**Hand-over after the visit to the sports-ground contractor**

The customer mows golf fairways, pitches and parks with its own crews. It wants a robot mower that works alone on battery and needs no buried boundary wire. It owns the machines and repairs them in its own workshop, so blades and other wearing parts must come off with hand tools. We plan 400 a year.

What it has to do:
- Cut at least 650 mm in one pass, at any height from 25 to 90 mm, set without a visit to the machine.
- Mow at 3 km/h or more, and climb 20° of turf.
- Keep all its wheels on the ground where the turf is 80 mm higher under one side of the nose than under the other.
- Run 4 hours on a charge from a 48 V battery, at an average of 450 W.
- Stay within 1500 mm long, 1100 mm wide and 750 mm high, for gates and the trailer, and under 110 kg.
- Live outdoors in rain, sun and wet clippings, to IP54.
- Meet IEC 60335-2-107. The blades stop within 2 s when either end is lifted or the stop button is pressed, and the machine stops when its front touches something.
- Let one person roll it off the pitch when it is dead, and lift its tail with up to 600 N.

The docks are already on site and give 54.6 V at 8 A. They grip two upright round contacts, 16 mm across and 126 mm between centres. These must be bare from 275 to 315 mm above the ground, no more than 70 mm behind the machine's foremost point. Docking can push up on one contact with 200 N.

Our shop machines, cuts, folds, welds, paints and assembles. Regular suppliers cover castings, forgings, plastics, rubber, composites, extrusions, pressings, springs, gears, electronics and harnesses.

# The design

**What the slope and the turf ask**

I start with 85 kg as the planning mass. It may come out nearer 97 kg, which is still to be weighed, so I size the drives for 97. On 20° the slope pulls 97 × 9.81 × sin 20° = 325 N. Soft turf adds about 8% of the weight, 76 N. On two driven wheels of 200 mm radius that is 40 N m a side.

A hub motor giving 40 N m at walking pace would be large and heavy. I take a 300 W, 3000 rpm motor on a 60:1 planetary gearbox: 0.95 × 60 × 0.85 = 48 N m, at 50 rpm or 1.05 m/s. The gearbox is rated at 80 N m. Steering comes from the difference between the two sides, so the front wheels can be plain casters. Each side has two 100 mm tyres, which spread the load on the grass. They sit on a 25 mm axle in two sealed bearings, and the middle of the pair lies only 38 mm outside the outer one.

The front needs two casters, 710 mm apart. On a rigid frame, four supports would leave one wheel in the air. A single caster would follow the ground, but it would roll the grass flat just ahead of the middle of the cut, while two can run at its edges. So the casters sit on a beam that rocks on one pin. Two stop pins limit it to 7.4° each way, which is 710 × sin 7.4° = 91 mm between the wheels.

**Cutting 650 mm without one big disc**

One disc for 650 mm would carry its blade tips at a radius of 325 mm. At equal speed that is six times the energy in each thrown blade, compared with a tip radius of 130 mm. Three small discs in a row fail differently: their blade circles cannot overlap, so they leave a strip. I put one disc 260 mm ahead of the other two, which stand 235 mm out. The paths then overlap by 24 mm and the cut is 729 mm. In turns tighter than about 6 m radius the stagger opens a strip between them, so the route has to cover such turns again on straight runs.

Each disc is moulded in glass-filled nylon and carries six pivoting razor blades on shoulder screws. At 3000 rpm and 1.05 m/s a blade takes 3.5 mm of grass. Under each disc a dished 3 mm aluminium cover runs free on its own bearing. The deck can ride over a hump on it without braking the disc. A hole in the cover lets a screwdriver reach the six blade screws in turn.

**Raising the deck through a dry floor**

Three screw jacks would have to run in step. Four equal 160 mm links need one actuator, and a swing of 14.5° each way gives 80 mm of lift. At mid-height the link pivots of each side lie in one line, where parallel links can fold the wrong way. A tie rod on each side, on 85 mm cranks at right angles to the links, prevents that.

The deck and its heads weigh about 16 kg. On a 100 mm lever the actuator needs 16 × 9.81 × 160 / 100 = 251 N, and it gives 750. A slot in the levers lets the deck float up about 32 mm. At the highest cut the electronics tray leaves only 12 mm of that.

The electronics have to stay dry above all this. I close the underside with a vacuum-formed ASA tub, and each blade motor hangs through its floor in an EPDM bellows. Loads must not go through the plastic, so a welded frame of 5052 aluminium sheet stands inside it. The axle housings, rocking pin, stop pins, handle and dock arm all bolt to that frame. Where they pass the tub wall, a soft grommet takes up the scatter of a formed part.

The cover is also vacuum-formed ASA. At 400 a year an injection mould more than a metre long is hard to justify, and forming needs only draft and generous radii. Rims, discs, mudguards and antenna parts are small and come several to a machine, so those are injection-moulded. Frame plates are laser-cut with tabs and slots, so the weldment locates itself. Pins and axles are turned.

**Feeling a touch and a lift**

The bumper slides back 40 mm against two springs and ends on rubber buffers. If the drives need 0.04 s to answer, full speed uses 42 mm before braking starts. Touch alone is therefore not enough. Lidar and camera slow the mower to 0.3 m/s near anything, and it then stops in about 25 mm on level turf, half of that braking at 3.75 m/s². Down 20° gravity takes 3.4 of it, and braking alone needs over 100 mm. The approach speed there must be lower, and be worked out from measured grip.

Each caster stem slides 12 mm in its swivel. When the nose is lifted the casters drop and a sensor under the beam loses the fork. At the tail a strain switch feels 100 N at the handle. Either one opens the blades' contactor and leaves the wheels able to back out. A tail lifted by the cover's edge goes unfelt, so the blades' circuit also needs a sensor that notices the rear wheels losing their load; its threshold has to be found on rough turf. The stop button has two channels, and either opens both contactors and drops the wheel brakes. The blades' contactor also lays their supply on a resistor, so braking needs no firmware.

The dock contacts hang from the frame and not from the beam, so rocking does not move them. They are nickel-plated brass posts, bare from 269 to 321 mm, 62 mm behind the bumper's front.

**Power, leads and position**

The battery is 48 V and 42 Ah, or 2016 Wh, which gives 4.5 h at 450 W. It lies over the driven axle for grip. Two satellite antennas, 620 mm apart, give position and heading without a wire, and the lidar helps under trees. Motors, gearboxes, battery, actuator, computer and sensors are bought. Two circuit boards are our own: the main board and a motor driver used five times.

Leads to the discs have loops that pay out as the deck sinks. Wheel leads drop through grommets behind the deck. Leads to the beam leave through two glands, with slack for rocking.

**Putting it together and getting back in**

The frame goes into the tub with the deck already hung in it, held by twelve M6 screws from below. Drives and beam follow, then bellows, blade motors and discs. The tray, electronics, battery and wheels come next, and the cover goes on last with 21 M5 screws. The battery comes out through a hatch with six screws. Its 400 × 274 mm opening leaves 27 mm or more around the pack.

**Check against the brief**

- Cut: met, 729 mm wide on straight runs, 20 to 100 mm high, set by the actuator over the computer's 4G link.
- Speed: met, 3.8 km/h at rated motor speed.
- 20° slope: torque met, 48 against 40 N m. Grip on wet grass is to be tested.
- Uneven ground: met, 91 mm.
- Four hours at 450 W: the battery holds enough when new, 2016 against 1800 Wh. Once age or cold takes 11% it falls short, so the pack must grow or the customer agree when to replace it; the average draw is to be tested.
- Size: met, 1362 × 972 × 652 mm.
- Mass: about 97 kg by estimate, to be weighed.
- IP54, IEC 60335-2-107 and the 2 s blade stop: to be tested. The blade stop is missed until a tail lifted by the cover is felt.
- Sun and clippings: ASA stands sunlight, but the heat of battery, motors and drivers in the closed tub must be worked out. Clogging is to be tested.
- Stopping on touch: by design only from 0.3 m/s on level turf, to be tested. Full speed relies on the lidar and camera. The computer therefore allows more than 0.3 m/s only while both report a clear path. The bumper's lower edge is 169 mm up and can pass over a child lying in the grass, so the computer stops the mower as soon as lidar or camera sees something lying in its path. Tests must show that this happens short of a child.
- Dock: contact sizes and position met; charging at 8 A, which takes over 5 h, and the 200 N push are to be tested.
- Tail lift of 600 N: to be tested.
- Rolling it dead: one lever frees both brakes, but it lies under the screwed hatch and the gearboxes turn with the wheels. The effort is to be tested.
- Own repairs: met for blades, tyres on their rims, caster wheels and battery, all held by screws or bolts. Bearings and bushes are pressed in; how they come out with hand tools has to be worked out.

One more weakness stays open. The cover stands 121 mm outside the cut on each side, which keeps feet away from the blades but leaves a strip along walls. The customer has yet to say whether its crews will trim it.

The bumper is as wide as the cover, 972 mm. If it were 59 mm narrower on each side, the rear tyres would stand 31 mm outside it and could run over the foot of a leg that it had missed. Toes that point in from the side still pass under its edge, 169 mm up, and the tyres run only 28 mm inside it. So the computer also stops the mower when lidar or camera sees a foot in its path, and tests must show that it does. The bumper slides only backward, so a touch on the flank as the mower turns is still not felt. Each flank needs a touch-sensitive edge.

The model below doesn't have the tail sensor or the flank edges yet. They and the tests of the stop short of a child or a foot hold up its release.

design.py (build123d, millimetres) builds the pieces and their assembly, and ends with product, the parts list, where each made piece names the folder of its shop programs. Part 1 of 6:

FILE: design.py
"""Three-disc robot mower. Origin on the ground under the rear axle; the nose points to -y, the left side to +x."""
import functools
import math
from bisect import bisect
from collections import namedtuple
from copy import deepcopy

from build123d import *


SIDES = (1, -1)
UP, DOWN, LEFT, RIGHT, AHEAD, BACK = (0, 0, 1), (0, 0, -1), (1, 0, 0), (-1, 0, 0), (0, -1, 0), (0, 1, 0)
PITCH = {3: 0.5, 4: 0.7, 5: 0.8, 6: 1, 8: 1.25, 10: 1.5, 12: 1.75}
CLEAR = {3: 3.4, 4: 4.5, 5: 5.5, 6: 6.6, 8: 9, 10: 11, 12: 13}
CLINCH = {5: (6.4, 8.7, 2), 6: (8.7, 11, 4)}  # self-clinching nuts: hole, body, height
PILOT = 3.3  # for 4.2 thread-forming screws
INSERT_HOLE = {4: 5.6, 5: 6.4}  # heat-set inserts, 6.3 and 7.1 over the knurl
PLAY = 0.1
RUBBER_SET = 0.85  # the share of its thickness that a seal keeps when fitted
FORMED = 0.05  # metal that bears on a formed wall is drawn this far off it

# ---- Shell
SHELL_WALL, SKIRT_DRAFT, SKIRT_FOOT, CREASE = 3.7, 5, 100, 13
# The top along its length: y, z
CROWN = [(-1120, 305), (-1050, 349), (-1020, 363), (-960, 385), (-900, 401), (-828, 413), (-770, 420), (-695, 429), (-574, 442), (-426, 457), (-277, 466), (-160, 470), (0, 470), (340, 470)]
# The shoulder in plan from nose to tail: x, y, its width, its drop below the top
SHOULDER = [(0, -1063, 15, 14), (45, -1063, 15, 14), (78, -1060, 16, 15), (98, -1044, 22, 19), (114, -1012, 32, 25), (140, -955, 41, 30), (175, -890, 42, 33), (217, -838, 42, 35), (294, -762, 40, 37), (369, -684, 38, 38), (422, -604, 36, 40), (452, -520, 34, 42),
            (461, -432, 34, 44), (448, -335, 38, 46), (410, -215, 48, 48), (384, -100, 50, 50), (374, 20, 48, 50), (368, 125, 48, 50), (345, 200, 44, 50), (285, 246, 38, 50), (190, 260, 34, 50), (95, 261, 33, 50), (0, 261, 33, 50)]
# The skirt's lower edge from the side: y, z
HEM = [(-1100, 326), (-1000, 332), (-900, 337), (-835, 334), (-753, 315), (-710, 292), (-668, 255), (-634, 210), (-605, 174), (-572, 145), (-520, 130), (-446, 129), (-377, 135), (-311, 148), (-263, 180), (-230, 241), (-197, 303), (-157, 355), (-110, 390), (-29, 412), (60, 421), (160, 423), (300, 424)]
# The two ridges that carry the antennas: y, inner foot, crest from, crest to, outer foot, height
RIDGE = [(-780, 60, 90, 100, 130, 0), (-745, 95, 135, 150, 190, 3), (-700, 135, 185, 205, 252, 11), (-630, 172, 222, 248, 320, 22), (-550, 188, 240, 274, 362, 28), (-450, 192, 246, 284, 385, 29), (-350, 192, 246, 286, 374, 22), (-270, 192, 240, 275, 334, 12), (-215, 196, 228, 250, 286, 4), (-175, 200, 220, 235, 255, 0)]
RIDGE_BLEND, TOP_PATCHES, TOP_STRIPS, FLANK_PATCHES = 8, (-850, -720, -550, -385, -200), (-190, -65, 65, 190), (-1010, -850, -580, -250, -30, 200)
POD_SEAT = Pos(0, -612, 461) * Rot(5, 0, 0)  # the flat top of the hump
HUMP_FLAT, HUMP_FLANK, HUMP_NOSE, HUMP_TAIL = (56, -704), 135, 72, (-500, -200)
RIM_SCREWS = [(74, -828), (205, -770), (296, -695), (383, -574), (408, -426), (369, -277), (276, -164), (257, -14), (257, 132), (151, 213), (0, 213)]

PAD_DRAFT, PAD_EDGE, PAD_ROOT, DENT_SLOPE = 6, 9, 12, 18
PAD_THINNING = 0.1  # the sheet is stretched on the pads' sides
ANTENNA_X, ANTENNA_Y, ANTENNA_PAD_D, ANTENNA_PAD_Z = 310, -321, 84, 490
STOP_AT, STOP_PAD_D, STOP_HOLE = (265, -638, 462), 47, 22.3  # IEC 60947-5-1 22 mm panel hole
RAIN_AT, RAIN_D, RAIN_DEPTH, ELECTRODE_X = (291, -583), 24, 6, 6
KEYPAD_AT, KEYPAD_TURN, KEYPAD_SUNK, KEYPAD_T = (324, -474), -12, 4, 2.5
KEYPAD = [(-24, -72, 18), (26, -80, 14), (26, 78, 14), (-30, 62, 20)]
HATCH_Y, HATCH, HATCH_FOOT, HATCH_TOP, HATCH_WALL, HATCH_EDGE = 24, (459, 333, 66.5), 475, 487, 3.6, 5
COAMING, COAMING_Z, OPENING = (446, 320, 60), 480.4, (400, 274, 40)  # the raised seat under the hatch
HATCH_SCREWS = [(211, 0), (83, 148), (-83, 148), (-211, 0), (-83, -148), (83, -148)]
HATCH_POCKET, HATCH_GASKET = (22, 16, 1), (438, 312, 56, 19, 4.5)
HATCH_COLLAR = (8, HATCH_TOP - HATCH_WALL - COAMING_Z)  # on the inserts: the screws clamp the hatch to it

# ---- Antennas, measured from the top of their pads
GASKET_D, GASKET_T = 70, 3
STALK_FOOT, STALK_NECK, STALK_H, DISH_R, DISH_Z, RADOME_WALL = 27, 32, 88, 69, 111, 2.5
STALK_SCREWS, STALK_CIRCLE, STALK_HOLE = 3, 17, 14
FIN = [(26, 30), (42, 42), (53, 62), (58, 96)]  # the hump over the antenna's plug: reach, height
FIN_W, ANTENNA_BAND, ANTENNA_CROWN = 22, 12, 22
ELEMENT_D, ELEMENT_POSTS = 104, 44

# ---- Sensor pod
POD_Y, POD_R, POD_RIM, POD_BAND, POD_CROWN, POD_FLOOR, POD_WALL = -625, 104.5, 592, 10, 46, 556, 2.5
POD_GASKET_T, CAP_GASKET_T, CAP_GAP, POD_LIP = 1.5, 2, 1.4, (101.5, 5)  # the lip stands inside the cap: radius, height
POD_SEAL = POD_GASKET_T * RUBBER_SET
POD_ROOF, CAP_Z = POD_FLOOR - POD_SEAL, POD_RIM + CAP_GAP
POD_FOOT = [(43, -94, 8), (57, -62, 20), (61, 95, 6)]  # on POD_SEAT
TOWER = [(450, [(43, -703, 6), (55, -668, 20), (58, -518, 12)]), (POD_FLOOR, [(40, -702, 6), (52, -570, 20), (52, -541, 12)])]  # z, half plan
CHEEK = [(-720, 456), (-630, 476, 25), (-611, POD_FLOOR), (-610, POD_FLOOR + 5)]  # the tower's front from the side
FACET, FACET_LEAN = [(52.7, -551, 545), (55.5, -569, 486), (54.7, -616, 476)], (6, 20)  # the crease on each of its sides, and the slopes ahead of it and above it
CHIN_RIBS, CHIN_PITCH = 11, 5
NICHE_W, NICHE_BACK, NICHE_TOP = 69, -592, 526
LIDAR = Pos(0, -657, 467) * Rot(12.5, 0, 0)
LIDAR_W, LIDAR_H, LIDAR_DOME, LIDAR_SCREWS, LIDAR_PLUG, LIDAR_SLOTS = 65, 24, 21, (24, 18), (36, 27, 47), 8
HOUSING_GASKET = [(40, -589, 3), (40, -568, 8), (24, -555, 8)]
POD_SCREWS, POD_HOLES = [(36, 58), (26, 11)], [(0, 48, 18), (0, 4, 14)]  # on POD_SEAT
HOUSING_SCREWS, HOUSING_HOLE, CAP_SCREWS, CAP_BOSS_Z = [(20, -563), (33, -582)], (0, -570, 18), [(66, 20), (66, -20)], 614
RADIO_X = 48
FACE, FACE_W, LAMP_X, LAMP_Z, LAMP_R, CAMERA_X, CAMERA = Plane(Pos(0, -708, 572) * Rot(92, 0, 0)), 112, -16, 6, 14, 38, (24, 18)

# ---- Tub
TUB_WALL, TUB_DRAFT, TUB_EDGE, RIM_ROOT, TUB_PLAN_Z = 5, 2, 16, 7, 450
TUB_PLAN = [(172, -811, 28), (200, -735, 110), (368, -612, 150), (368, -305, 90), (239, -250, 45), (239, 198, 30)]
TUB_FLOOR, BOX_FLOOR, BOX_FRONT = 175, 130, -72
RIM_GAP, RIM_SEAL = 2, (3, 3, 25)  # foam tape, squeezed into the gap: thickness, from the edge, width
RIM_COLLAR = (9, RIM_GAP)  # on the inserts: the screws clamp the shell to it
TUB_RIM = [(152, -846, 60), (410, -597, 320), (428, -331, 320), (282, -150, 200), (275, 225, 95)]
FLOOR_SCREWS = [(0, -578), (113, -766), (179, -680), (235, -316), (195, -229), (195, -130), (0, -420)]
WELL_D, VENT_AT, GLAND_AT, GLAND_THREAD = 108, (-117, 156), (72, 300), 16
PANEL_AT, PANEL_COVER, PANEL_THREAD = (35, 204), (54, 7), 32  # main switch and main fuse, under square covers on the back

# ---- Frame
FLOOR_T, PLATE_T, WALL_T, BULKHEAD_T, REAR_WALL_T, SHELF_T = 4, 5, 4, 10, 6, 3
FRAME_Z = TUB_FLOOR + TUB_WALL + FLOOR_T
BULKHEAD_Y, CROSS_WALL_Y, REAR_WALL_Y, FRAME_TOP = -789, -97, 172, 330
FLOOR_PLAN = [(142, BULKHEAD_Y + 3, 10), (165, -715, 60), (325, -565, 60), (325, -330, 50), (214, -262, 30), (214, -86, 4)]
FLOOR_WINDOWS = [((0, -500), 150, 110), ((0, -258), 150, 270), *[((s * x, y), w, l) for x, y, w, l in ((145, -250, 56, 230), (190, -567, 130, 105)) for s in SIDES]]  # middle, width, length
RAIL_WINDOWS, SIDE_WINDOWS = [((-150, 240), 60, 70), ((-245, 270), 40, 110), ((-565, 230), 100, 50)], [((-20, 294), 110, 40), ((105, 294), 90, 40)]
CROSS_WALL_WINDOWS, TIE_WINDOW = [((0, 288), 140, 46), *[((s * 156, 258), 66, 100) for s in SIDES]], (300, 50)
WALL_BEND, WALL_FLANGE = 5, (32, 12)  # the cross wall's flange: its inner radius, and its leg over the rails and at its ends
END_FLOAT, SHIM_T, BUSH_FLANGE = 1, 2.5, 1  # beside each link, between welded plates
LINK_X, LINK_T = 83, 8
TAB, RAIL_TABS, WALL_TABS, WALL_TAB_Z = 40, (-690, -420, -150), (-50, 50), 255  # the plates are located by tabs in slots before they are welded
RAIL_X, SIDE_X, TRAY_Z, TIE_Z, TIE_W = LINK_X + LINK_T + END_FLOAT + SHIM_T + BUSH_FLANGE, 212, 362, 144, 90
RAIL = [(BULKHEAD_Y + BULKHEAD_T, FRAME_Z), (CROSS_WALL_Y, FRAME_Z), (CROSS_WALL_Y, FRAME_TOP, WALL_BEND + 1), (-200, FRAME_TOP, 20), (-230, TRAY_Z, 5), (-282, TRAY_Z, 5), (-325, 224, 12), (-497, 224, 8), (-503, TRAY_Z, 5),
        (-560, TRAY_Z, 5), (-640, 262, 30), (-720, 262, 30), (-765, FRAME_TOP, 5), (BULKHEAD_Y + BULKHEAD_T, FRAME_TOP)]
SIDE_PLATE = [(-205, FRAME_Z), (-56, FRAME_Z, 5), (-56, TIE_Z, 8), (70, TIE_Z, 20), (REAR_WALL_Y, 210), (REAR_WALL_Y, FRAME_TOP), (-110, FRAME_TOP, 10), (-205, 205, 5)]
BRACKET, BRACKET_Y, TRAY_SCREW_X = (30, 3, 40), (-531, -256), 117
TRAY_W, TRAY_FRONT, TRAY_BACK, TRAY_T = 438, -615, -235, 4
TRAY_WAYS, GROMMET_D, WALL_WAY_Z, WALL_WAY_D = [(36, -254), (-36, -254)], 20, 220, 44
SHELF_Z, BATTERY, PAD_T, STRAP_Y, STRAP_T, STRAP_SCREW_X = 255, (340, 220, 140), 6, (-60, 60), 3, 190
SHELF_GAP, SHELF_SCREW_Y, SHELF_HOLE = 2, 86, 8  # the shelf lies on four brackets; the gap at each side and its wide holes take the weldment's error
BATTERY_PAD, PAD_FREE, SHELF_WINDOW, SHELF_END = (330, 196, 10), 8, (85, 110, 120, 20), (400, 20)
SPACER_D, SPACER_L = 16, 22
HANDLE_D, HANDLE_X, HANDLE_Y, HANDLE_Z, HANDLE_BEND = 18, 174, 246, 318, 30
GAUGE_AT, GAUGE, GAUGE_SCREW = (178, 272), (17, 60, 10), 22  # a strain switch on the rear wall, under a foot of the handle
SCRAPER = [(125, 216, 8), (185, 216, 8), (185, 268, 10), (348, 268, 8), (348, 298, 8), (125, 298, 8)]
SCRAPER_SCREWS, SCRAPER_HOLES = [(143, 234), (143, 274)], [(290, 283), (330, 283)]

# ---- Drives; lengths run outward from the side plate's outer face
AXLE_Z, DRIVE_PILOT, DRIVE_CIRCLE, DRIVE_FLANGE, DRIVE_FLANGE_T = 200, 50, 35, 88, 16
REDUCER_D, REDUCER_L, RATIO, OUTPUT_D, MOTOR_L, MOTOR_SCREW = 80, 78, 60, 20, 115, 32
INNER_BEARING, OUTER_BEARING, SEAL_AT, HOUSING_L, HUB_FACE, HUB_END = 42, 92, 108, 116, 132, 142
SHAFT_GRIP, SEAT_GRIP, MOULDED_GRIP = 0.005, 0.01, 0.04  # a side, on the bearings' rings: k6 shafts, N7 seats, and seats in plastic
AXLE_D, HUB_BORE, KEY_W, KEY_AT, KEY_L = 25, 22, 6, 122, 32  # DIN 6885 key 6 x 6
KEY_DEPTH = {5: (3, 2.3), 6: (3.5, 2.8)}  # DIN 6885 depths in shaft and hub
INNER_SEAT, OUTER_SEAT, INNER_W = 21 - SEAT_GRIP, 23.5 - SEAT_GRIP, 9  # for a 6905 and a 6005
HOUSING = [(17.5, -2, 0.5), (DRIVE_PILOT / 2 - 0.02, -2, 0.5), (DRIVE_PILOT / 2 - 0.02, 0), (DRIVE_FLANGE / 2, 0, 1), (DRIVE_FLANGE / 2, DRIVE_FLANGE_T, 1), (29, DRIVE_FLANGE_T), (29, HOUSING_L, 1), (OUTER_SEAT, HOUSING_L, 0.8), (OUTER_SEAT, OUTER_BEARING + 13.85),
           (24.75, OUTER_BEARING + 13.85), (24.75, OUTER_BEARING + 12), (OUTER_SEAT, OUTER_BEARING + 12), (OUTER_SEAT, OUTER_BEARING), (21.6, OUTER_BEARING, 0.3), (21.6, INNER_BEARING + INNER_W + 2), (INNER_SEAT, INNER_BEARING + INNER_W + 2, 0.4), (INNER_SEAT, INNER_BEARING - 0.5), (17.5, INNER_BEARING - 0.5)]
AXLE_BORE, KEY_RELIEF = 38, (13.2, 30, 35)  # the undercut into which the keyway runs out: radius, from, to
AXLE = [(0, AXLE_BORE), (OUTPUT_D / 2, AXLE_BORE), (OUTPUT_D / 2, KEY_RELIEF[2]), (KEY_RELIEF[0], KEY_RELIEF[2]), KEY_RELIEF[:2], (OUTPUT_D / 2, KEY_RELIEF[1]), (OUTPUT_D / 2, 0, 0.5),
        (16, 0, 0.5), (16, INNER_BEARING - 2, 0.5), (14.2, INNER_BEARING - 2), (14.2, INNER_BEARING), (AXLE_D / 2 + SHAFT_GRIP, INNER_BEARING), (AXLE_D / 2 + SHAFT_GRIP, OUTER_BEARING + 11, 0.5),
        (HUB_BORE / 2 - 0.01, OUTER_BEARING + 11), (HUB_BORE / 2 - 0.01, HUB_END - 1, 1), (0, HUB_END - 1)]
HUB_PILOT, WHEEL_BOLTS, WHEEL_CIRCLE, LIMITER_D = 44, 5, 38, 12
HUB = [(HUB_BORE / 2, OUTER_BEARING + 12, 0.5), (16, OUTER_BEARING + 12, 0.5), (16, HOUSING_L + 2), (22, HOUSING_L + 2, 1), (22, HUB_FACE - 12), (49, HUB_FACE - 12, 1), (49, HUB_FACE, 1),
       (HUB_PILOT / 2 - 0.15, HUB_FACE), (HUB_PILOT / 2 - 0.15, HUB_END, 1), (HUB_BORE / 2, HUB_END, 0.5)]
# One lever under the hatch lifts both brakes through two Bowden cables, so that the mower can be pushed without power
YOKE_AT, YOKE_ARM, ANCHOR_AT, BARREL_L = -92, 84, -52, 14  # each brake's hand release and its cable's anchor, from the motor's flange
RELEASE_Z, RELEASE_L, RELEASE_DRUM, RELEASE_SWING, RELEASE_SCREW, RELEASE_W = 385, 85, 13, 70, 26, 20
RELEASE_BARRELS = [(11, -36, z) for z in (6, 14)]  # both wires wind onto the same side of the drum

# ---- Rear wheels, a pair a side; lengths run from the plane between the two
WHEEL_D, TREAD_D, TREAD_W, TREAD_FROM, LUGS, LUG_STEP, LUG = 400, 388, 100, 5, 26, 4.4, (14, 9)
RIM_R, RIM_WALL, RIM_MOUTH, RIM_RIBS = (184.3, 186), 4, 102, 10
COVER_WALL, COVER_FACE, COVER_FLOOR, COVER_HUB, SPOKES, SPOKE_TURN = 2.5, 104.5, 84, 96.5, 6, 0
SPOKE = (66, 176, 15, 29)  # from, to, half widths there
HUBCAP_R, HUBCAP_Z, POST_L = 39, 108, 85
HOOKS, HOOK_R, HOOK_W, HOOK_Z, BARB = 3, 35.8, 10, 102, 0.65  # the cover's hooks catch over a bead in the hub cap

# ---- Beam and casters
BEAM_Y, BEAM_Z, BEAM, CASTER_X, ROCK_Z = -854, 180, (40, 25, 2.5), 355, 245
BEAM_TOP, BEAM_CORNER = BEAM_Z + BEAM[1], 4
PAD, BLOCK_W, BLOCK_L, BLOCK_SCREW_X, BLOCK_FOOT, BLOCK_NECK = (96, 32, 15), 92, 60, 35, 26, 19
PIN_D, PIN_BORE, BUSH_D, BUSH_L, BUSH_COLLAR, DOWEL = 25, 13, 28, 21, 1.5, (12, 14, 4)  # a dowel round each of the block's screws: across, long, in the pad
NUT_PLATE, NUT_PLATE_SCREW = (70, 30, 12), 25
TIE_SCREW_Z, STOP_PIN_L, STOP_PIN_CENTRE = 233, 89, (4, 3)
STOP_PIN_AT, STOP_PIN_D, STOP_COLLAR, PIVOT_COLLAR = (126, 228), 14, 28, 50
SLEEVE_D, SLEEVE_Z, SLEEVE_TOP, SWIVEL_BEARINGS, COLLAR_Z, COLLAR_R, STEEL_T = 55, 167, 240, (171, 213), 216, 37, 4
TRAIL, CASTER_D, CASTER_W, FORK_TOP, FORK_W, FORK_T, FORK_Y, FORK_NOSE = 80, 157, 80, 165, 95, 5, (-39, 43), 27
FORK_BEND, FORK_HOLES, CHEVRONS = 7.5, [(-10, 141), (36, 141)], 20
HALF_W, HALF_SEAT, HALF_FLANGE, HALF_WALL, HALF_SCREWS, HALF_BEARING, HALF_RING = 36, 58, 64, 3, 42, (32 - 2 * MOULDED_GRIP, 10), (23, 25, 1.5)
PIN_SHOULDER, PIN_END = [BULKHEAD_Y - BEAM_Y + s * (BLOCK_L / 2 + BUSH_COLLAR + PLAY) for s in (-1, 1)]  # forward from the bulkhead
PIVOT_PIN = [(PIN_BORE / 2, 1 - BULKHEAD_T), (PIN_D / 2 - 0.05, 1 - BULKHEAD_T, 0.5), (PIN_D / 2 - 0.05, 0), (PIVOT_COLLAR / 2, 0, 1), (PIVOT_COLLAR / 2, PIN_SHOULDER, 1), (PIN_D / 2 - 0.03, PIN_SHOULDER), (PIN_D / 2 - 0.03, PIN_END, 1), (PIN_BORE / 2, PIN_END)]
STOP_PIN = [(0, 1 - BULKHEAD_T), (6.95, 1 - BULKHEAD_T, 0.5), (6.95, 0), (STOP_COLLAR / 2, 0, 1), (STOP_COLLAR / 2, 32, 1), (STOP_PIN_D / 2, 32), (STOP_PIN_D / 2, STOP_PIN_L, 1.5), (0, STOP_PIN_L)]
SLEEVE_SEAT, SWIVEL_W = 21 - SEAT_GRIP, 9  # for two 6905
BEAD_R, BEAD_Z = 21.35, SLEEVE_TOP - 9  # the cap's bead snaps into a groove in the sleeve
FINGERS, FINGER_R, FINGER_T, FINGER_GAP, FINGER_ROOT = 8, 20.9, 1.2, 4, SLEEVE_TOP - 0.5  # the cap's skirt is slotted, and its bead has a ramp each way
SLEEVE = [(SLEEVE_SEAT, SLEEVE_Z, 0.5), (SLEEVE_D / 2, SLEEVE_Z, 1), (SLEEVE_D / 2, SLEEVE_TOP, 0.5), (SLEEVE_SEAT, SLEEVE_TOP, 0.8), (SLEEVE_SEAT, BEAD_Z + 0.05), (BEAD_R + PLAY, BEAD_Z + 0.05), (BEAD_R + PLAY, BEAD_Z - 2.45),
          (SLEEVE_SEAT, BEAD_Z - 2.45), (SLEEVE_SEAT, SWIVEL_BEARINGS[1]), (19, SWIVEL_BEARINGS[1]), (19, SWIVEL_BEARINGS[0] + SWIVEL_W), (SLEEVE_SEAT, SWIVEL_BEARINGS[0] + SWIVEL_W)]
# Each stem slides in a quill that turns in the bearings. When the nose is lifted the casters drop, and a sensor under the beam loses the fork's top
DROP, STEM_D, QUILL_D, QUILL_FOOT, QUILL_CLIP = 12, 20, 25, FORK_TOP + 3, SWIVEL_BEARINGS[1] + SWIVEL_W
QUILL_TOP, QUILL_SEAT, STEM_R = QUILL_CLIP + 3.5, QUILL_D / 2 + MOULDED_GRIP, STEM_D / 2 - PLAY
CLIP_Z = QUILL_TOP + DROP
QUILL = [(STEM_D / 2, QUILL_FOOT, 0.5), (15, QUILL_FOOT, 0.3), (15, SWIVEL_BEARINGS[0]), (QUILL_SEAT, SWIVEL_BEARINGS[0]), (QUILL_SEAT, QUILL_CLIP), (11.95, QUILL_CLIP), (11.95, QUILL_CLIP + 1.3),
         (QUILL_SEAT, QUILL_CLIP + 1.3), (QUILL_SEAT, QUILL_TOP, 0.5), (STEM_D / 2, QUILL_TOP)]
STEM = [(0, FORK_TOP - FORK_T + 0.5), (7.9, FORK_TOP - FORK_T + 0.5, 0.5), (7.9, FORK_TOP), (14, FORK_TOP, 0.3), (14, QUILL_FOOT, 0.3), (STEM_R, QUILL_FOOT), (STEM_R, CLIP_Z), (9.5, CLIP_Z), (9.5, CLIP_Z + 1.3),
        (STEM_R, CLIP_Z + 1.3), (STEM_R, CLIP_Z + 3.5, 0.5), (0, CLIP_Z + 3.5)]
SENSOR, SENSOR_X, SENSOR_SCREWS, SENSOR_SEAT = (32, 20, 12), CASTER_X - 47, [(-9, 6), (-9, -6)], 8  # its face is 3 over the fork, and it switches at 8
LEAD_D, LEAD_CLIPS, LEAD_PEG = 3.5, (150, 250), 5  # its lead is clipped behind the beam
FINGER_TIP = BEAD_Z - 3
CASTER_CAP = [(0, SLEEVE_TOP + 2), (FINGER_R - FINGER_T, SLEEVE_TOP + 2), (FINGER_R - FINGER_T, FINGER_TIP), (FINGER_R - 0.2, FINGER_TIP), (BEAD_R, BEAD_Z - 1.1), (BEAD_R, BEAD_Z - 0.7), (FINGER_R, BEAD_Z + 0.2), (FINGER_R, SLEEVE_TOP),
              (SLEEVE_D / 2, SLEEVE_TOP), (SLEEVE_D / 2, SLEEVE_TOP + 5, 1), (0, SLEEVE_TOP + 5)]

# ---- Bumper and charging posts
# Lidar and camera slow the mower from 1.05 to 0.3 m/s within 1.5 m of anything. It then stops in 25: 12 until the drives answer, 12 braking on turf.
ARM_X, ARM, ARM_END, GUIDE_Y, GUIDE_D = 140, (30, 15), -1044, -1033, 12
BUMP, SLOT_PLAY, GUIDE_PLAY = 40, 1.5, 0.9  # the slots' play lets it skew when a corner is struck
SPRING_D, SPRING_WIRE, SPRING_FITTED, SPRING_FREE, SPRING_COILS = 10, 1.2, 91, 109, 32
BUFFER_AT, BUFFER, BUFFER_SQUEEZE, LUG_Y, LUG_T = (185, 184), (20, 20), 8, -982, 8  # rubber takes the last of the stroke
APRON_W, APRON_FRONT, APRON_T, RIVET_NUT_D = 318, -971, 3, 7
APRON_SCREWS = [(ARM_X + 10, -963), (ARM_X, -926), (ARM_X, -892), (ARM_X, BEAM_Y), (105, BEAM_Y), (70, BEAM_Y)]  # the first stands beside the spring's bore
BUMPER_Z, BUMPER_T, BUMPER_NOSE, BAND_H = 196, 3, -1101, 30
UNDER_Z, UNDER_T, UNDER_WINDOW = BUMPER_Z + BUMPER_T - BAND_H, 2, (170, 210, -1065)
BAND = [("bend", 21.4, 1288), ("feed", 8), ("bend", 94.9, 11), ("feed", 16), ("bend", 63.7, 11), ("feed", 167)]  # from the middle to one end; as wide as the shell, so that it meets a leg that stands ahead of the rear tyres; toes can still pass under it
NOTCH_MOUTH, NOTCH, TONGUE_W = 128, (78, -1022, 30), 150  # the plate's tongue lies in a notch of the band
CLIP, FRONT_CLIP, REAR_CLIPS, BAND_SCREW_Z = (20, 4, 24), 12.6, (325, 437), 184
REED_Y, REED_SCREW, MAGNET_AT = -1020, 9, (110, -1009)
POST_AT, POST_D, POST_Z, CHARGE_BLOCK, NOSE_Z, NOSE_W, NOSE_END = (63, -1039), 16, 269, (150, 56, 12), 333, 84, -1026
NOSE_T, NOSE_SCREWS, BLOCK_SCREWS = 5, (24, 308), (24, -1008)
POST_SPIGOT, POST_TOP, TERMINAL_T = 12, NOSE_Z + 3.5, 1  # a DIN 471 circlip holds the post; the lead's terminal is clamped on its bare end
CHARGE_POST = [(0, POST_Z), (POST_D / 2, POST_Z, 1.5), (POST_D / 2, NOSE_Z - CHARGE_BLOCK[2], 0.3), (POST_SPIGOT / 2 + 0.03, NOSE_Z - CHARGE_BLOCK[2]), (POST_SPIGOT / 2 + 0.03, NOSE_Z), (5.75, NOSE_Z), (5.75, NOSE_Z + 1.1),
               (POST_SPIGOT / 2 + 0.03, NOSE_Z + 1.1), (POST_SPIGOT / 2 + 0.03, POST_TOP, 0.5), (0, POST_TOP)]

# ---- Deck and lift, drawn at the highest cut
CUT, LIFT, HEADS = 100, 80, [(0, -680), (235, -420), (-235, -420)]
LINK_L, LINK_R, PIVOT_Z, PIVOT_Y, LEVER_L, LEVER_X, FLOAT = 160, 13, 296, (-530, -180), 100, 10.5, 20
CRANK_L, TIE_ROD_W = 85, 24  # a rod between cranks on each side keeps the links parallel where they lie in line
SWING = math.degrees(math.asin(LIFT / 2 / LINK_L))
LINK_RUN, STROKE = LINK_L * math.cos(math.radians(SWING)), LIFT * LEVER_L / LINK_L
DECK_Z, DECK_T, DECK_BACK, DECK_LOBE, CHEEK_TOP = 310, 4, -312, 62, 350
CHEEK_X, CHEEK_TABS = LINK_X - BUSH_FLANGE - END_FLOAT, (-660, -520)
DECK_TUBE = (60, 30, 2)  # box section from can to can, deep enough that the heads don't ring at the discs' speed: width, height, wall
SHAFT_D, PIVOT_D, PIVOT_BUSH = 20, 12, 14
JOURNAL_PILOT, JOURNAL_HEAD = (9, 7), (19, 5)  # a deck journal sits in its link by the pilot, and a spanner holds its hexagon
ACTUATOR_L, EYE_D, LUG_SCREWS = 245, 8, (34, 11)
CAN_D, CAN_WALL, CAN_Z, SPINDLE_D, SPINDLE_CIRCLE, SPINDLE_PILOT = 90, 2, 128, 15, 30, 30
CUFF_H, CUFF_GROOVE, MOTOR_SEAT = 16, (5, 7), 8  # the boot's cuff is clamped on the can's end, below the weld
CAN_END = [(SPINDLE_PILOT / 2 + 0.05, 0, 0.5), (CAN_D / 2, 0, 1), (CAN_D / 2, CUFF_GROOVE[0]), (CAN_D / 2 - 1, CUFF_GROOVE[0]), (CAN_D / 2 - 1, CUFF_GROOVE[1]), (CAN_D / 2, CUFF_GROOVE[1]), (CAN_D / 2, CUFF_H), (CAN_D / 2 - CAN_WALL - PLAY, CUFF_H),
           (CAN_D / 2 - CAN_WALL - PLAY, CUFF_H + 4, 0.5), (39, CUFF_H + 4, 0.5), (39, MOTOR_SEAT), (SPINDLE_PILOT / 2 + 0.05, MOTOR_SEAT, 0.5)]
BOOT_D, BOOT_WALL, BOOT_CIRCLE, BOOT_L, RING_T, RING_BORE = 172, 1.5, 79, 46, 3, 144
RING_SCREWS = 12  # close enough for the ring to press the boot's flange all round
FOLDS, FOLD_R, FOLD_PITCH, CLAMP_W = 4, (53, 71), 8, 7  # the folds are 150 long when drawn straight, and the deck draws them out to 113
DISC_R, DISC_WALL, DISC_SEAT, DISC_CIRCLE, DISC_PILOT, DISC_FLAT, BLADES, BLADE_CIRCLE = 110, 3, 114, 30, 48, 38, 6, 102
DISC_Z, BLADE, BLADE_EYE = CUT + 1.2, (35.5, 18, 0.6), 8
# The cover under each disc runs free on a double-row bearing, and the deck rides over humps on it
DISC_COVER_R, DISC_COVER_T, COVER_SEAT, COVER_BEARING, COVER_CIRCLE, COVER_HOLE, BLADE_HATCH = DISC_R + 2, 3, CUT - 0.5, (28, 10), 18, 22, 11
DISH = [(26, 0, 10), (44, -6.5, 10), (70, -6.5, 60), (DISC_COVER_R, -4)]  # its upper face from the seat outward: radius, height, blend
HUB_FOOT, HUB_FLANGE_T, SPINDLE_KEY = COVER_SEAT + COVER_BEARING[1], 6, 5  # DIN 6885 key 5 x 5
DISC_HUB = [(SPINDLE_D / 2, HUB_FOOT, 0.3), (9.6, HUB_FOOT), (9.6, DISC_SEAT - 2), (DISC_PILOT / 2 - PLAY, DISC_SEAT - 2, 0.5), (DISC_PILOT / 2 - PLAY, DISC_SEAT), (DISC_FLAT, DISC_SEAT, 0.5), (DISC_FLAT, DISC_SEAT + HUB_FLANGE_T, 0.5),
            (13.5, DISC_SEAT + HUB_FLANGE_T), (13.5, CAN_Z + 4, 0.5), (SPINDLE_D / 2, CAN_Z + 4, 0.3)]
COVER_BORE = COVER_BEARING[0] / 2 - 0.005  # M7, for the thin ring
COVER_HUB_PROFILE = [(COVER_BORE, COVER_SEAT, 0.5), (22.5, COVER_SEAT, 0.3), (22.5, HUB_FOOT + 1.5, 0.5), (12.2, HUB_FOOT + 1.5), (12.2, HUB_FOOT), (COVER_BORE, HUB_FOOT)]
GUARD_T, GUARD_TIP, GUARD_ROOT, GUARD_H, GUARD_WALL, GUARD_SCREW, GUARD_RIB = 4, (136, 100), (95, 62), 28, 2.5, (128, 45), (54, 8)
GUARD_Z = CAN_Z - GUARD_T

# ---- Grommets in the tub's walls; what passes is pushed through them after the frame is in
# A rolling fold lets each pin stand 2.5 off the hole's middle, and two leaning lips press on any wall from 3.5 to 5.5 thick
SEAL_ROOM, SEAL_SQUEEZE, SEAL_ROOT, SEAL_LIP, SEAL_GROOVE = 6, 0.75, 0.3, 3.5, (5.5, 3.2)  # a side: pin to wall, bead into pin, root into hole, lip over wall; the groove at its root and at the lips' tips

# ---- Electrics on the tray
BOARD_Z, BOARD_T, STANDOFF_D = TRAY_Z + 10, 1.6, 4.2
MAIN_BOARD, MAIN_AT, DRIVER_BOARD, DRIVERS, BOARD_INSET = (140, 130), (142, -415), (76, 110), [(x, -553) for x in (0, 86, -86, 172, -172)], 5
MAIN_PLUGS = {**{f"driver {k + 1}": (x, -55) for k, x in enumerate((-39, 24, 0, -25, -53))}, "battery": (-59, 0), "contactors": (-20, -24), "charge": (-61, 28),
              "coils": (-49, 57), "lift": (-24, 59), "converter": (2, 57), "computer": (24, 59), "bus": (45, 59),
              "release": (62, -40), "stop": (62, -22), "keypad": (64, -2), "rain": (64, 15), "left bumper": (64, 28), "right bumper": (64, 41),
              **{f"lift sensor {k + 1}": (x, -30) for k, x in enumerate((33, 20, 46))}}
DRIVER_PLUGS = {"power": (-20, 46), "motor": (8, 46), "hall": (32, -14), "brake": (32, -33), "bus": (6, -49)}
COMPUTER, COMPUTER_AT = (130, 110, 45), (-140, -415)
CONVERTER_AT, CONTACTORS, RESISTOR_AT, UNIT_SCREW = (165, -295), [(-75, -300), (85, -300)], (-170, -295), 40  # a contactor for the blades, and one for the wheels
TRAY_WINDOWS = [(MAIN_AT, 100, 90), (COMPUTER_AT, 90, 80), *[(at, 40, 70) for at in DRIVERS]]


# ---- Shapes that many pieces share

Drilled = namedtuple("Drilled", "at along d depth kind pitch", defaults=("", 0))  # kind: "tap", "blind tap", "ream" or "blind"


def tan(degrees):
    return math.tan(math.radians(degrees))


def polar(r, count, turn=0):
    return [(r * math.cos(a), r * math.sin(a)) for a in (math.radians(turn + 360 * k / count) for k in range(count))]


def both(points):
    """A half outline or pattern with its mirror image about x = 0."""
    return [*points, *[(-p[0], *p[1:]) for p in reversed(points) if p[0]]]


def corners(x, y):
    return [(x, y), (-x, y), (-x, -y), (x, -y)]


def facing(origin, way, x=None):
    """A place whose z points that way."""
    return Plane(tuple(origin), x_dir=x, z_dir=tuple(way)).location


def outline(points, plane=Plane.XY):
    """A face through (x, y) or (x, y, corner radius)."""
    spots, edges, ends = [Vector(*p[:2]) for p in points], [], []
    for k, p in enumerate(points):
        a, b = (spots[k - 1] - spots[k]).normalized(), (spots[(k + 1) % len(spots)] - spots[k]).normalized()
        r, half = p[2] if len(p) > 2 else 0, math.radians(a.get_angle(b) / 2)
        ends.append([spots[k] + v * (r / math.tan(half)) for v in (a, b)])
        if r:
            edges.append(Edge.make_three_point_arc(ends[k][0], spots[k] + (a + b).normalized() * (r / math.sin(half) - r), ends[k][1]))
    edges += [Edge.make_line(ends[k - 1][1], ends[k][0]) for k in range(len(spots)) if (ends[k - 1][1] - ends[k][0]).length > 1e-6]
    face = Face(Wire(edges))
    return plane * (face if face.normal_at().Z > 0 else -face)


def chamfered(profile):
    """A turned profile (r, z) or (r, z, chamfer) as plain corners."""
    out = []
    for k, (r, z, *size) in enumerate(profile):
        if not size:
            out.append((r, z))
            continue
        for other in (profile[k - 1], profile[(k + 1) % len(profile)]):
            share = size[0] / math.dist((r, z), other[:2])
            out.append((r + (other[0] - r) * share, z + (other[1] - z) * share))
    return out


def turned(profile):
    with BuildPart() as part:
        revolve(outline(chamfered(profile), Plane.XZ), Axis.Z)
    return part.part


def spun(points):
    """A body of revolution through (r, z) or (r, z, corner radius)."""
    with BuildPart() as part:
        revolve(outline(points, Plane.XZ), Axis.Z)
    return part.part


def tube(bore, outside, start, end, edge=0):
    """The profile of a plain ring, with a chamfer on its outer edges."""
    edge = [edge] if edge else []
    return [(bore / 2, start), (outside / 2, start, *edge), (outside / 2, end, *edge), (bore / 2, end)]


def ring(bore, outside, start, end):
    return turned(tube(bore, outside, start, end))


def rod(d, length, at=(0, 0, 0), way=UP):
    return Solid.make_cylinder(d / 2, length, Plane(tuple(at), z_dir=tuple(way)))


def cone(d0, d1, start, end, at=(0, 0)):
    return Solid.make_cone(d0 / 2, d1 / 2, end - start, Plane((*at, start)))


def pilot(at, depth, way=UP):
    """A moulded hole for a thread-forming screw, with draft."""
    return Solid.make_cone(PILOT / 2, PILOT / 2 - depth * tan(0.6), depth, Plane(tuple(at), z_dir=way))


def block(xs, ys, zs):
    return Solid.make_box(abs(xs[1] - xs[0]), abs(ys[1] - ys[0]), abs(zs[1] - zs[0]), Plane((min(xs), min(ys), min(zs))))


def rounded(length, width, r, z=0):
    return outline([(x, y, r) for x, y in corners(length / 2, width / 2)], Plane.XY.offset(z))


def windows(table, r=18):
    """Openings that lighten a plate: (middle, width, length)."""
    return [Pos(at) * rounded(w, l, min(r, min(w, l) / 2 - 1)) for at, w, l in table]


def core_depth(hole):
    """How deep the drill goes at its full diameter."""
    return hole.depth + 3 * PITCH[hole.d] if hole.kind == "blind tap" else hole.depth


def bores(holes):
    """What the drill and the tap take out."""
    out = []
    for hole in holes:
        if "blind" not in hole.kind:
            out.append(rod(hole.d, hole.depth, hole.at, hole.along))
            continue
        r = (hole.d - PITCH[hole.d] * ("tap" in hole.kind) if hole.d in PITCH else hole.d) / 2
        thread = [(hole.d / 2, hole.depth), (r, hole.depth)] * ("tap" in hole.kind)
        out.append(facing(hole.at, hole.along) * turned([(0, 0), (hole.d / 2, 0), *thread, (r, core_depth(hole)), (0, core_depth(hole) + r / tan(59))]))
    return out


def pierced(spots, d, t, kind=""):
    """Holes down through a sheet that lies on z = 0."""
    return [Drilled((x, y, t), DOWN, d, t, kind) for x, y in spots]


def plate(face, t, *holes):
    with BuildPart() as part:
        extrude(face, amount=t, dir=UP)
        for group in holes:
            add(bores(group), mode=Mode.SUBTRACT)
    return part.part


def flange(start, end, t, angle, leg, holes=(), z=0, r=None):
    """A bend on the edge start to end of a sheet on z, which lies to the right of that edge, and the leg beyond it.
    leg: its length or outline (along the edge, away from it); holes: (along, away, d); a positive angle folds up."""
    along = Vector(*end) - Vector(*start)
    length, r = along.length, r or t
    axis = Axis((0, 0, t + r if angle > 0 else -r), LEFT if angle > 0 else RIGHT)
    shape = outline(leg if isinstance(leg, list) else [(0, 0), (length, 0), (length, leg, min(4, leg / 2)), (0, leg, min(4, leg / 2))])
    flat = plate(shape, t, *[pierced([(x, y)], d, t) for x, y, d in holes])
    bend = Solid.revolve(outline([(0, 0), (length, 0), (length, t), (0, t)], Plane.XZ), abs(angle), axis)
    return [Plane((*start, z), x_dir=along, z_dir=UP) * piece for piece in (bend, flat.solid().rotate(axis, abs(angle)))]


def patch(xs, ys, grow=0):
    """A tab, or with grow the slot for it."""
    return outline([(x, y) for x, y in ((min(xs) - grow, min(ys) - grow), (max(xs) + grow, min(ys) - grow), (max(xs) + grow, max(ys) + grow), (min(xs) - grow, max(ys) + grow))])


def tab_at(middle):
    return middle - TAB / 2, middle + TAB / 2


def keyway(d, width, start, end):
    """DIN 6885 slot in a hub, toward +x."""
    return block((0, d / 2 + KEY_DEPTH[width][1]), (-width / 2, width / 2), (start, end))


def key(d, width, middle, length):
    """DIN 6885 A key as it lies in its shaft, toward +x."""
    sunk = KEY_DEPTH[width][0]
    with BuildPart() as part:
        with BuildSketch(Plane((d / 2 - sunk, 0, middle), x_dir=UP, z_dir=LEFT)):
            SlotOverall(length, width)
        extrude(amount=width)
    return part.part


def angle_section(leg, t, length):
    with BuildPart() as part:
        extrude(outline([(0, 0), (leg, 0), (leg, t), (t, t), (t, leg), (0, leg)]), amount=length / 2, both=True)
    return part.part


# ---- The shell's surface

def through(rows, at):
    """The other columns of a table where its first is `at`, on curves that never overshoot."""
    at = min(max(at, rows[0][0]), rows[-1][0])
    k = min(bisect([r[0] for r in rows], at) - 1, len(rows) - 2)
    step = rows[k + 1][0] - rows[k][0]
    t, out = (at - rows[k][0]) / step, []
    for c in range(1, len(rows[0])):
        rate = [(rows[j + 1][c] - rows[j][c]) / (rows[j + 1][0] - rows[j][0]) for j in (max(k - 1, 0), k, min(k + 1, len(rows) - 2))]
        a, b = (2 * p * q / (p + q) if p * q > 0 else 0 for p, q in zip(rate, rate[1:]))
        out.append((1 + 2 * t) * (1 - t) ** 2 * rows[k][c] + t * (1 - t) ** 2 * step * a + t * t * (3 - 2 * t) * rows[k + 1][c] + t * t * (t - 1) * step * b)
    return out


def ease(t):
    t = min(max(t, 0), 1)
    return t ** 3 * (10 - 15 * t + 6 * t * t)


def ramp(u, blend):
    """0 below zero and u above it, with the corner blended."""
    if abs(u) >= blend:
        return max(u, 0)
    t = u / blend
    return blend * (3 + 8 * t + 6 * t * t - t ** 4) / 16


@functools.cache
def crown(y):
    """Height of the band round the shell's top."""
    return sum(w * through(CROWN, y + d)[0] for d, w in ((-24, 1), (-12, 2), (0, 2), (12, 2), (24, 1))) / 8


@functools.cache
def top_height(x, y):
    """Height of the shell's top: the band, two ridges and the hump."""
    x = abs(x)
    foot_in, crest_in, crest_out, foot_out, high = through(RIDGE, y)
    rise = (ramp(x - foot_in, RIDGE_BLEND) - ramp(x - crest_in, RIDGE_BLEND)) / (crest_in - foot_in)
    fall = (ramp(x - crest_out, RIDGE_BLEND) - ramp(x - foot_out, RIDGE_BLEND)) / (foot_out - crest_out)
    aside = max(x - HUMP_FLAT[0], 0)
    away = math.hypot(aside / HUMP_FLANK, ramp(HUMP_FLAT[1] - y + 0.45 * aside, 8) / HUMP_NOSE)
    seat = POD_SEAT.position.Z + (y - POD_SEAT.position.Y) * tan(POD_SEAT.orientation.X)
    hump = (seat - crown(y)) * (1 - ease(away)) * (1 - ease((y - HUMP_TAIL[0]) / (HUMP_TAIL[1] - HUMP_TAIL[0])))
    return crown(y) + high * (rise - fall) + hump


def on_top(x, y, below=0):
    """A plane on the shell's top, or so far below it."""
    normal = Vector(top_height(x - 1, y) - top_height(x + 1, y), top_height(x, y - 1) - top_height(x, y + 1), 2).normalized()
    return Plane(Vector(x, y, top_height(x, y)) - normal * below, x_dir=Vector(0, 1, 0).cross(normal), z_dir=normal)


@functools.cache
def flank_rings(wall):
    """Rings round the shell from the skirt's foot over the shoulder, wall inside the outer face; they start at the tail."""
    rows = SHOULDER[::-1]
    plan, columns = Edge.make_spline([(x, y, 0) for x, y, *_ in rows], [(1, 0, 0), (-1, 0, 0)]), []
    for x, y, width, drop in rows:
        spot, along, up = Vector(x, y), plan.tangent_at(Vector(x, y)), Vector(0, 0, 1)
        out = up.cross(along)
        edge = spot - out * width
        start, end = spot + up * (crown(y) - drop), edge + up * crown(edge.Y)
        lean = end.Z - crown((edge + out).Y) + tan(CREASE)
        knee = start + (up / tan(SKIRT_DRAFT) - out) * ((end.Z - start.Z - lean * width) / (1 / tan(SKIRT_DRAFT) - lean))
        foot = start + (out * tan(SKIRT_DRAFT) - up) * (start.Z - SKIRT_FOOT)
        columns.append([(foot, knee - start), *[(start * (1 - t) ** 2 + knee * 2 * t * (1 - t) + end * t * t, (knee - start) * (1 - t) + (end - knee) * t) for t in (k * 0.225 for k in range(6))]])
    columns += [[tuple(Vector(-v.X, v.Y, v.Z) for v in pair) for pair in column] for column in columns[-2:0:-1]]
    rings = []
    for ring in zip(*columns):
        curve = shell_ring([spot for spot, _ in ring])
        rings.append([spot + curve.tangent_at(spot).cross(rise).normalized() * wall for spot, rise in ring])
    return rings


def shell_ring(points):
    plan, steps = [Vector(x, y) for x, y, *_ in both(SHOULDER[::-1])], [0]
    for a, b in zip(plan, plan[1:] + plan[:1]):
        steps.append(steps[-1] + (b - a).length)
    return Edge.make_spline(points, [(1, 0, 0), (1, 0, 0)], periodic=True, parameters=steps, scale=False)


def patched(faces, stations, strips=()):
    """Large faces as tangent patches that meet at these y and x."""
    for plane in [Plane.XZ.offset(-y) for y in stations] + [Plane.YZ.offset(x) for x in strips]:
        faces = [part for face in faces for part in face.split(plane, Keep.ALL)]
    return Shell([deepcopy(face) for face in faces])


@functools.cache
def shell_body(wall):
    """The shell's outside as one solid, or with wall the room inside it."""
    sections = []
    for y in range(-1110, 331, 24):
        poles = both([tuple(on_top(x, y, wall).origin) for x in (520, 460, *range(418, -1, -22))])
        sections.append(Wire([Edge.make_bspline(poles, [0] * 3 + list(range(len(poles) - 2)) + [len(poles) - 3] * 3, 3)]))
    block = Solid.make_box(1000, 1400, 460, Plane((-500, -1100, SKIRT_FOOT + 5)))
    under = min(block.split(patched([Shell.make_loft(sections).face()], TOP_PATCHES, TOP_STRIPS), Keep.ALL), key=lambda s: s.center().Z)
    rings = [Wire([shell_ring(ring)]) for ring in flank_rings(wall)]
    flank = patched([Shell.make_loft(rings[:2], ruled=True).face(), Shell.make_loft(rings[1:]).face()], FLANK_PATCHES)
    return min(under.split(flank, Keep.ALL), key=lambda s: sum(f.geom_type == GeomType.PLANE for f in s.faces()))

def shell_pads(wall):
    """The raised seats for the antennas, the stop button and the hatch."""
    pads, inset, edge = [], wall and wall * tan(45 - PAD_DRAFT / 2) - PAD_THINNING, PAD_EDGE - wall
    for x, y, z, d in [(s * ANTENNA_X, ANTENNA_Y, ANTENNA_PAD_Z, ANTENNA_PAD_D) for s in SIDES] + [(*STOP_AT, STOP_PAD_D)]:
        pads.append(Pos(x, y, z - wall) * spun([(0, -40), (d / 2 - inset + 40 * tan(PAD_DRAFT), -40), (d / 2 - inset, 0, edge), (0, 0)]))
    with BuildPart() as coaming:
        extrude(Pos(0, HATCH_Y) * rounded(COAMING[0] + 4 - 2 * inset, COAMING[1] + 4 - 2 * inset, COAMING[2] + 2 - inset, COAMING_Z - 20 - wall), amount=20, taper=PAD_DRAFT)
        fillet(coaming.edges().group_by(Axis.Z)[-1], edge)
    return [*pads, coaming.part]


def keypad_seat():
    return on_top(*KEYPAD_AT, KEYPAD_SUNK).location * Rot(0, 0, KEYPAD_TURN)


def rain_seat():
    return on_top(*RAIN_AT, RAIN_DEPTH).location


def keypad_dent(wall):
    grow, floor = 1 + wall * tan(DENT_SLOPE / 2), outline(KEYPAD).outer_wire()
    return keypad_seat() * Solid.make_loft([Pos(0, 0, k - wall) * floor.offset_2d(grow + k / tan(DENT_SLOPE)) for k in (0, 6)], ruled=True)


def rain_dent(wall):
    r = RAIN_D / 2 + 1 + wall * tan(22.5)
    return rain_seat() * spun([(0, -wall), (r, -wall, 7 + wall), (r + 12, 12 - wall), (0, 12 - wall)])


def shell_form(wall):
    with BuildPart() as form:
        add(shell_body(wall), clean=False)
        add(shell_pads(wall), clean=False)
        fillet(form.edges(Select.NEW), PAD_ROOT + wall)
        add(rain_dent(wall), clean=False, mode=Mode.SUBTRACT)
        fillet(form.edges(Select.NEW), PAD_EDGE - wall)
        add(keypad_dent(wall), clean=False, mode=Mode.SUBTRACT)
    return form.part


def through_wall(place, d, wall, kind="", pitch=0):
    """A hole down the z of a place on a wall's outer face."""
    plane = Plane(place)
    return Drilled(tuple(plane.origin + plane.z_dir), tuple(-plane.z_dir), d, wall + 2, kind, pitch)


def rim_places(below=0):
    return [on_top(x, y, below).location for x, y in both(RIM_SCREWS)]


ANTENNAS = [Pos(s * ANTENNA_X, ANTENNA_Y, ANTENNA_PAD_Z) * Rot(0, 0, 90) for s in SIDES]

def shell_holes():
    places = [(at, CLEAR[5] + 1) for at in rim_places()] + [(Pos(x, HATCH_Y + y, COAMING_Z), INSERT_HOLE[4]) for x, y in HATCH_SCREWS]
    places += [(at * Pos(x, y), CLEAR[4]) for at in ANTENNAS for x, y in polar(STALK_CIRCLE, STALK_SCREWS, 60)] + [(at, STALK_HOLE) for at in ANTENNAS]
    places += [(POD_SEAT * Pos(x, y), CLEAR[4]) for x, y in both(POD_SCREWS)] + [(POD_SEAT * Pos(x, y), d) for x, y, d in POD_HOLES]
    places += [(Pos(STOP_AT), STOP_HOLE), (keypad_seat(), 14), *[(rain_seat() * Pos(0, s * ELECTRODE_X), CLEAR[3]) for s in SIDES]]
    return [through_wall(at, d, SHELL_WALL) for at, d in places]


def hem_line():
    return Edge.make_spline([(0, y, z) for y, z in HEM])


def make_shell():
    below_hem = Face(Wire([hem_line(), *Wire.make_polygon([(0, *HEM[-1]), (0, HEM[-1][0], 0), (0, HEM[0][0], 0), (0, *HEM[0])], close=False).edges()]))
    waste = [shell_form(SHELL_WALL), Solid.extrude(Pos(-600) * below_hem, (1200, 0, 0)), Solid.extrude(Pos(0, HATCH_Y) * rounded(*OPENING, COAMING_Z - 8), (0, 0, 10))]
    with BuildPart() as shell:
        add(shell_form(0), clean=False)
        add(waste + bores(shell_holes()), clean=False, mode=Mode.SUBTRACT)
    return shell.part


def hatch_form(wall):
    with BuildPart() as form:
        extrude(rounded(HATCH[0] + 1 - 2 * wall, HATCH[1] + 1 - 2 * wall, HATCH[2] - wall, HATCH_FOOT - 8), amount=HATCH_TOP - HATCH_FOOT + 8 - wall, taper=4)
        fillet(form.edges().group_by(Axis.Z)[-1], HATCH_EDGE - wall)
    return form.part


def hatch_pockets():
    return [Pos(x, y) * Rot(0, 0, 0 if y else 90) * rounded(*HATCH_POCKET[:2], 3.5, HATCH_TOP - HATCH_POCKET[2]) for x, y in HATCH_SCREWS]


def make_hatch():
    with BuildPart() as hatch:
        add(hatch_form(0))
        add(hatch_form(HATCH_WALL), mode=Mode.SUBTRACT)
        split(bisect_by=Plane.XY.offset(HATCH_FOOT))
        extrude(hatch_pockets(), amount=2, dir=UP, mode=Mode.SUBTRACT)
        add([rod(CLEAR[4], 10, (x, y, HATCH_TOP), DOWN) for x, y in HATCH_SCREWS], mode=Mode.SUBTRACT)
    return hatch.part


def make_hatch_gasket():
    length, width, r, band, t = HATCH_GASKET  # squeezed by a third
    return plate(rounded(length, width, r) - rounded(length - 2 * band, width - 2 * band, r - band), t, pierced(HATCH_SCREWS, HATCH_COLLAR[0], t))


def make_antenna_gasket():
    return plate(Face(Wire.make_circle(GASKET_D / 2)), GASKET_T, pierced([(0, 0)], STALK_HOLE, GASKET_T), pierced(polar(STALK_CIRCLE, STALK_SCREWS, 60), CLEAR[4], GASKET_T))


def pod_gasket_holes():
    return [*POD_HOLES, *[(x, y, CLEAR[4]) for x, y in both(POD_SCREWS)]]


def make_pod_gasket():
    return plate(outline(both(POD_FOOT)), GASKET_T, *[pierced([(x, y)], d, GASKET_T) for x, y, d in pod_gasket_holes()])  # as thick as the antennas', since a formed seat strays


def lidar_foot():
    return [(LIDAR_W / 2, -LIDAR_W / 2, 4), (LIDAR_W / 2, LIDAR_W / 2, 4), (LIDAR_PLUG[0] / 2, LIDAR_W / 2, 1), (LIDAR_PLUG[0] / 2, LIDAR_W / 2 + LIDAR_PLUG[1], 1)]


def lidar_gasket_holes():
    return [(0, LIDAR_PLUG[2], POD_HOLES[1][2]), *[(x, y, CLEAR[3]) for x, y in corners(*LIDAR_SCREWS)]]


def make_lidar_gasket():
    return plate(outline(both(lidar_foot())), POD_GASKET_T, *[pierced([(x, y)], d, POD_GASKET_T) for x, y, d in lidar_gasket_holes()])


def housing_gasket_holes():
    return [HOUSING_HOLE, *[(x, y, CLEAR[4]) for x, y in both(HOUSING_SCREWS)]]


def make_housing_gasket():
    return plate(outline(both(HOUSING_GASKET)), POD_GASKET_T, *[pierced([(x, y)], d, POD_GASKET_T) for x, y, d in housing_gasket_holes()])


def make_cap_gasket():
    return ring(2 * POD_LIP[0], 2 * POD_R, 0, CAP_GASKET_T)


def stalk_form(wall):
    """The stalk flares into the dish under the antenna."""
    top = DISH_Z + (wall > 0)
    trumpet = spun([(0, wall), (STALK_FOOT - wall, wall), (STALK_NECK - wall, STALK_H + wall * 0.8, 8 + wall), (DISH_R - 1 - wall, DISH_Z - 7 + wall * 0.8, 4 - wall), (DISH_R - 0.7 - wall, top), (0, top)])
    side = [(10, FIN[0][1] + wall * 1.5), *[(r - wall * 0.9, z + wall * (0.7 - 0.2 * k), 15 * (0 < k < 3)) for k, (r, z) in enumerate(FIN)], (FIN[-1][0] + 0.5 - wall * 0.9, DISH_Z - 6 + 2 * wall), (10, DISH_Z - 6 + 2 * wall)]
    slab = Solid.extrude(outline(side, Plane.XZ.offset(-FIN_W)), (0, -2 * FIN_W, 0))
    wedge = Solid.extrude(outline(both([(FIN_W / 2 - wall - 2, 20), (FIN_W / 2 - wall + 1, DISH_Z + 5)]), Plane.YZ), (DISH_R, 0, 0))
    return trumpet + (slab & wedge)


def make_stalk():
    posts = polar(ELEMENT_POSTS, 2, 90)
    with BuildPart() as stalk:
        add(stalk_form(0))
        add(stalk_form(RADOME_WALL), mode=Mode.SUBTRACT)
        add(turned([(DISH_R - 3.9, DISH_Z - 4), (DISH_R - 2.7, DISH_Z - 4), (DISH_R - 2.7, DISH_Z + 3), (DISH_R - 3.8, DISH_Z + 3)]))  # the lip that the cap is bonded to
        add([cone(8, 7.5, 1, 15, at) for at in polar(STALK_CIRCLE, STALK_SCREWS, 60)] + [cone(8, 7.5, STALK_H + 7.5, DISH_Z, at) for at in posts])
        add([pilot((*at, 0), 15) for at in polar(STALK_CIRCLE, STALK_SCREWS, 60)] + [pilot((*at, DISH_Z), 12.5, DOWN) for at in posts] + [rod(STALK_HOLE, RADOME_WALL)], mode=Mode.SUBTRACT)
    return stalk.part


def dome(r, band, high, wall):
    """A cap's outside, or with wall the room inside it: a drafted band under a spherical crown."""
    edge = r - band * tan(2)
    radius = (edge ** 2 + high ** 2) / (2 * high)
    with BuildPart() as cap:
        add(cone(2 * (r - wall), 2 * (r - wall - 3 * band * tan(2) - high * tan(2)), 0, 3 * band + high))
        add(Pos(0, 0, band + high - radius) * Solid.make_sphere(radius - wall), mode=Mode.INTERSECT)
        fillet(cap.edges().filter_by(GeomType.CIRCLE).filter_by(lambda e: e.is_closed).sort_by(Axis.Z)[-1], 7 - wall)
    return cap.part


def make_antenna_cap():
    with BuildPart() as cap:
        add(dome(DISH_R, ANTENNA_BAND, ANTENNA_CROWN, 0))
        add(dome(DISH_R, ANTENNA_BAND, ANTENNA_CROWN, RADOME_WALL), mode=Mode.SUBTRACT)
    return cap.part
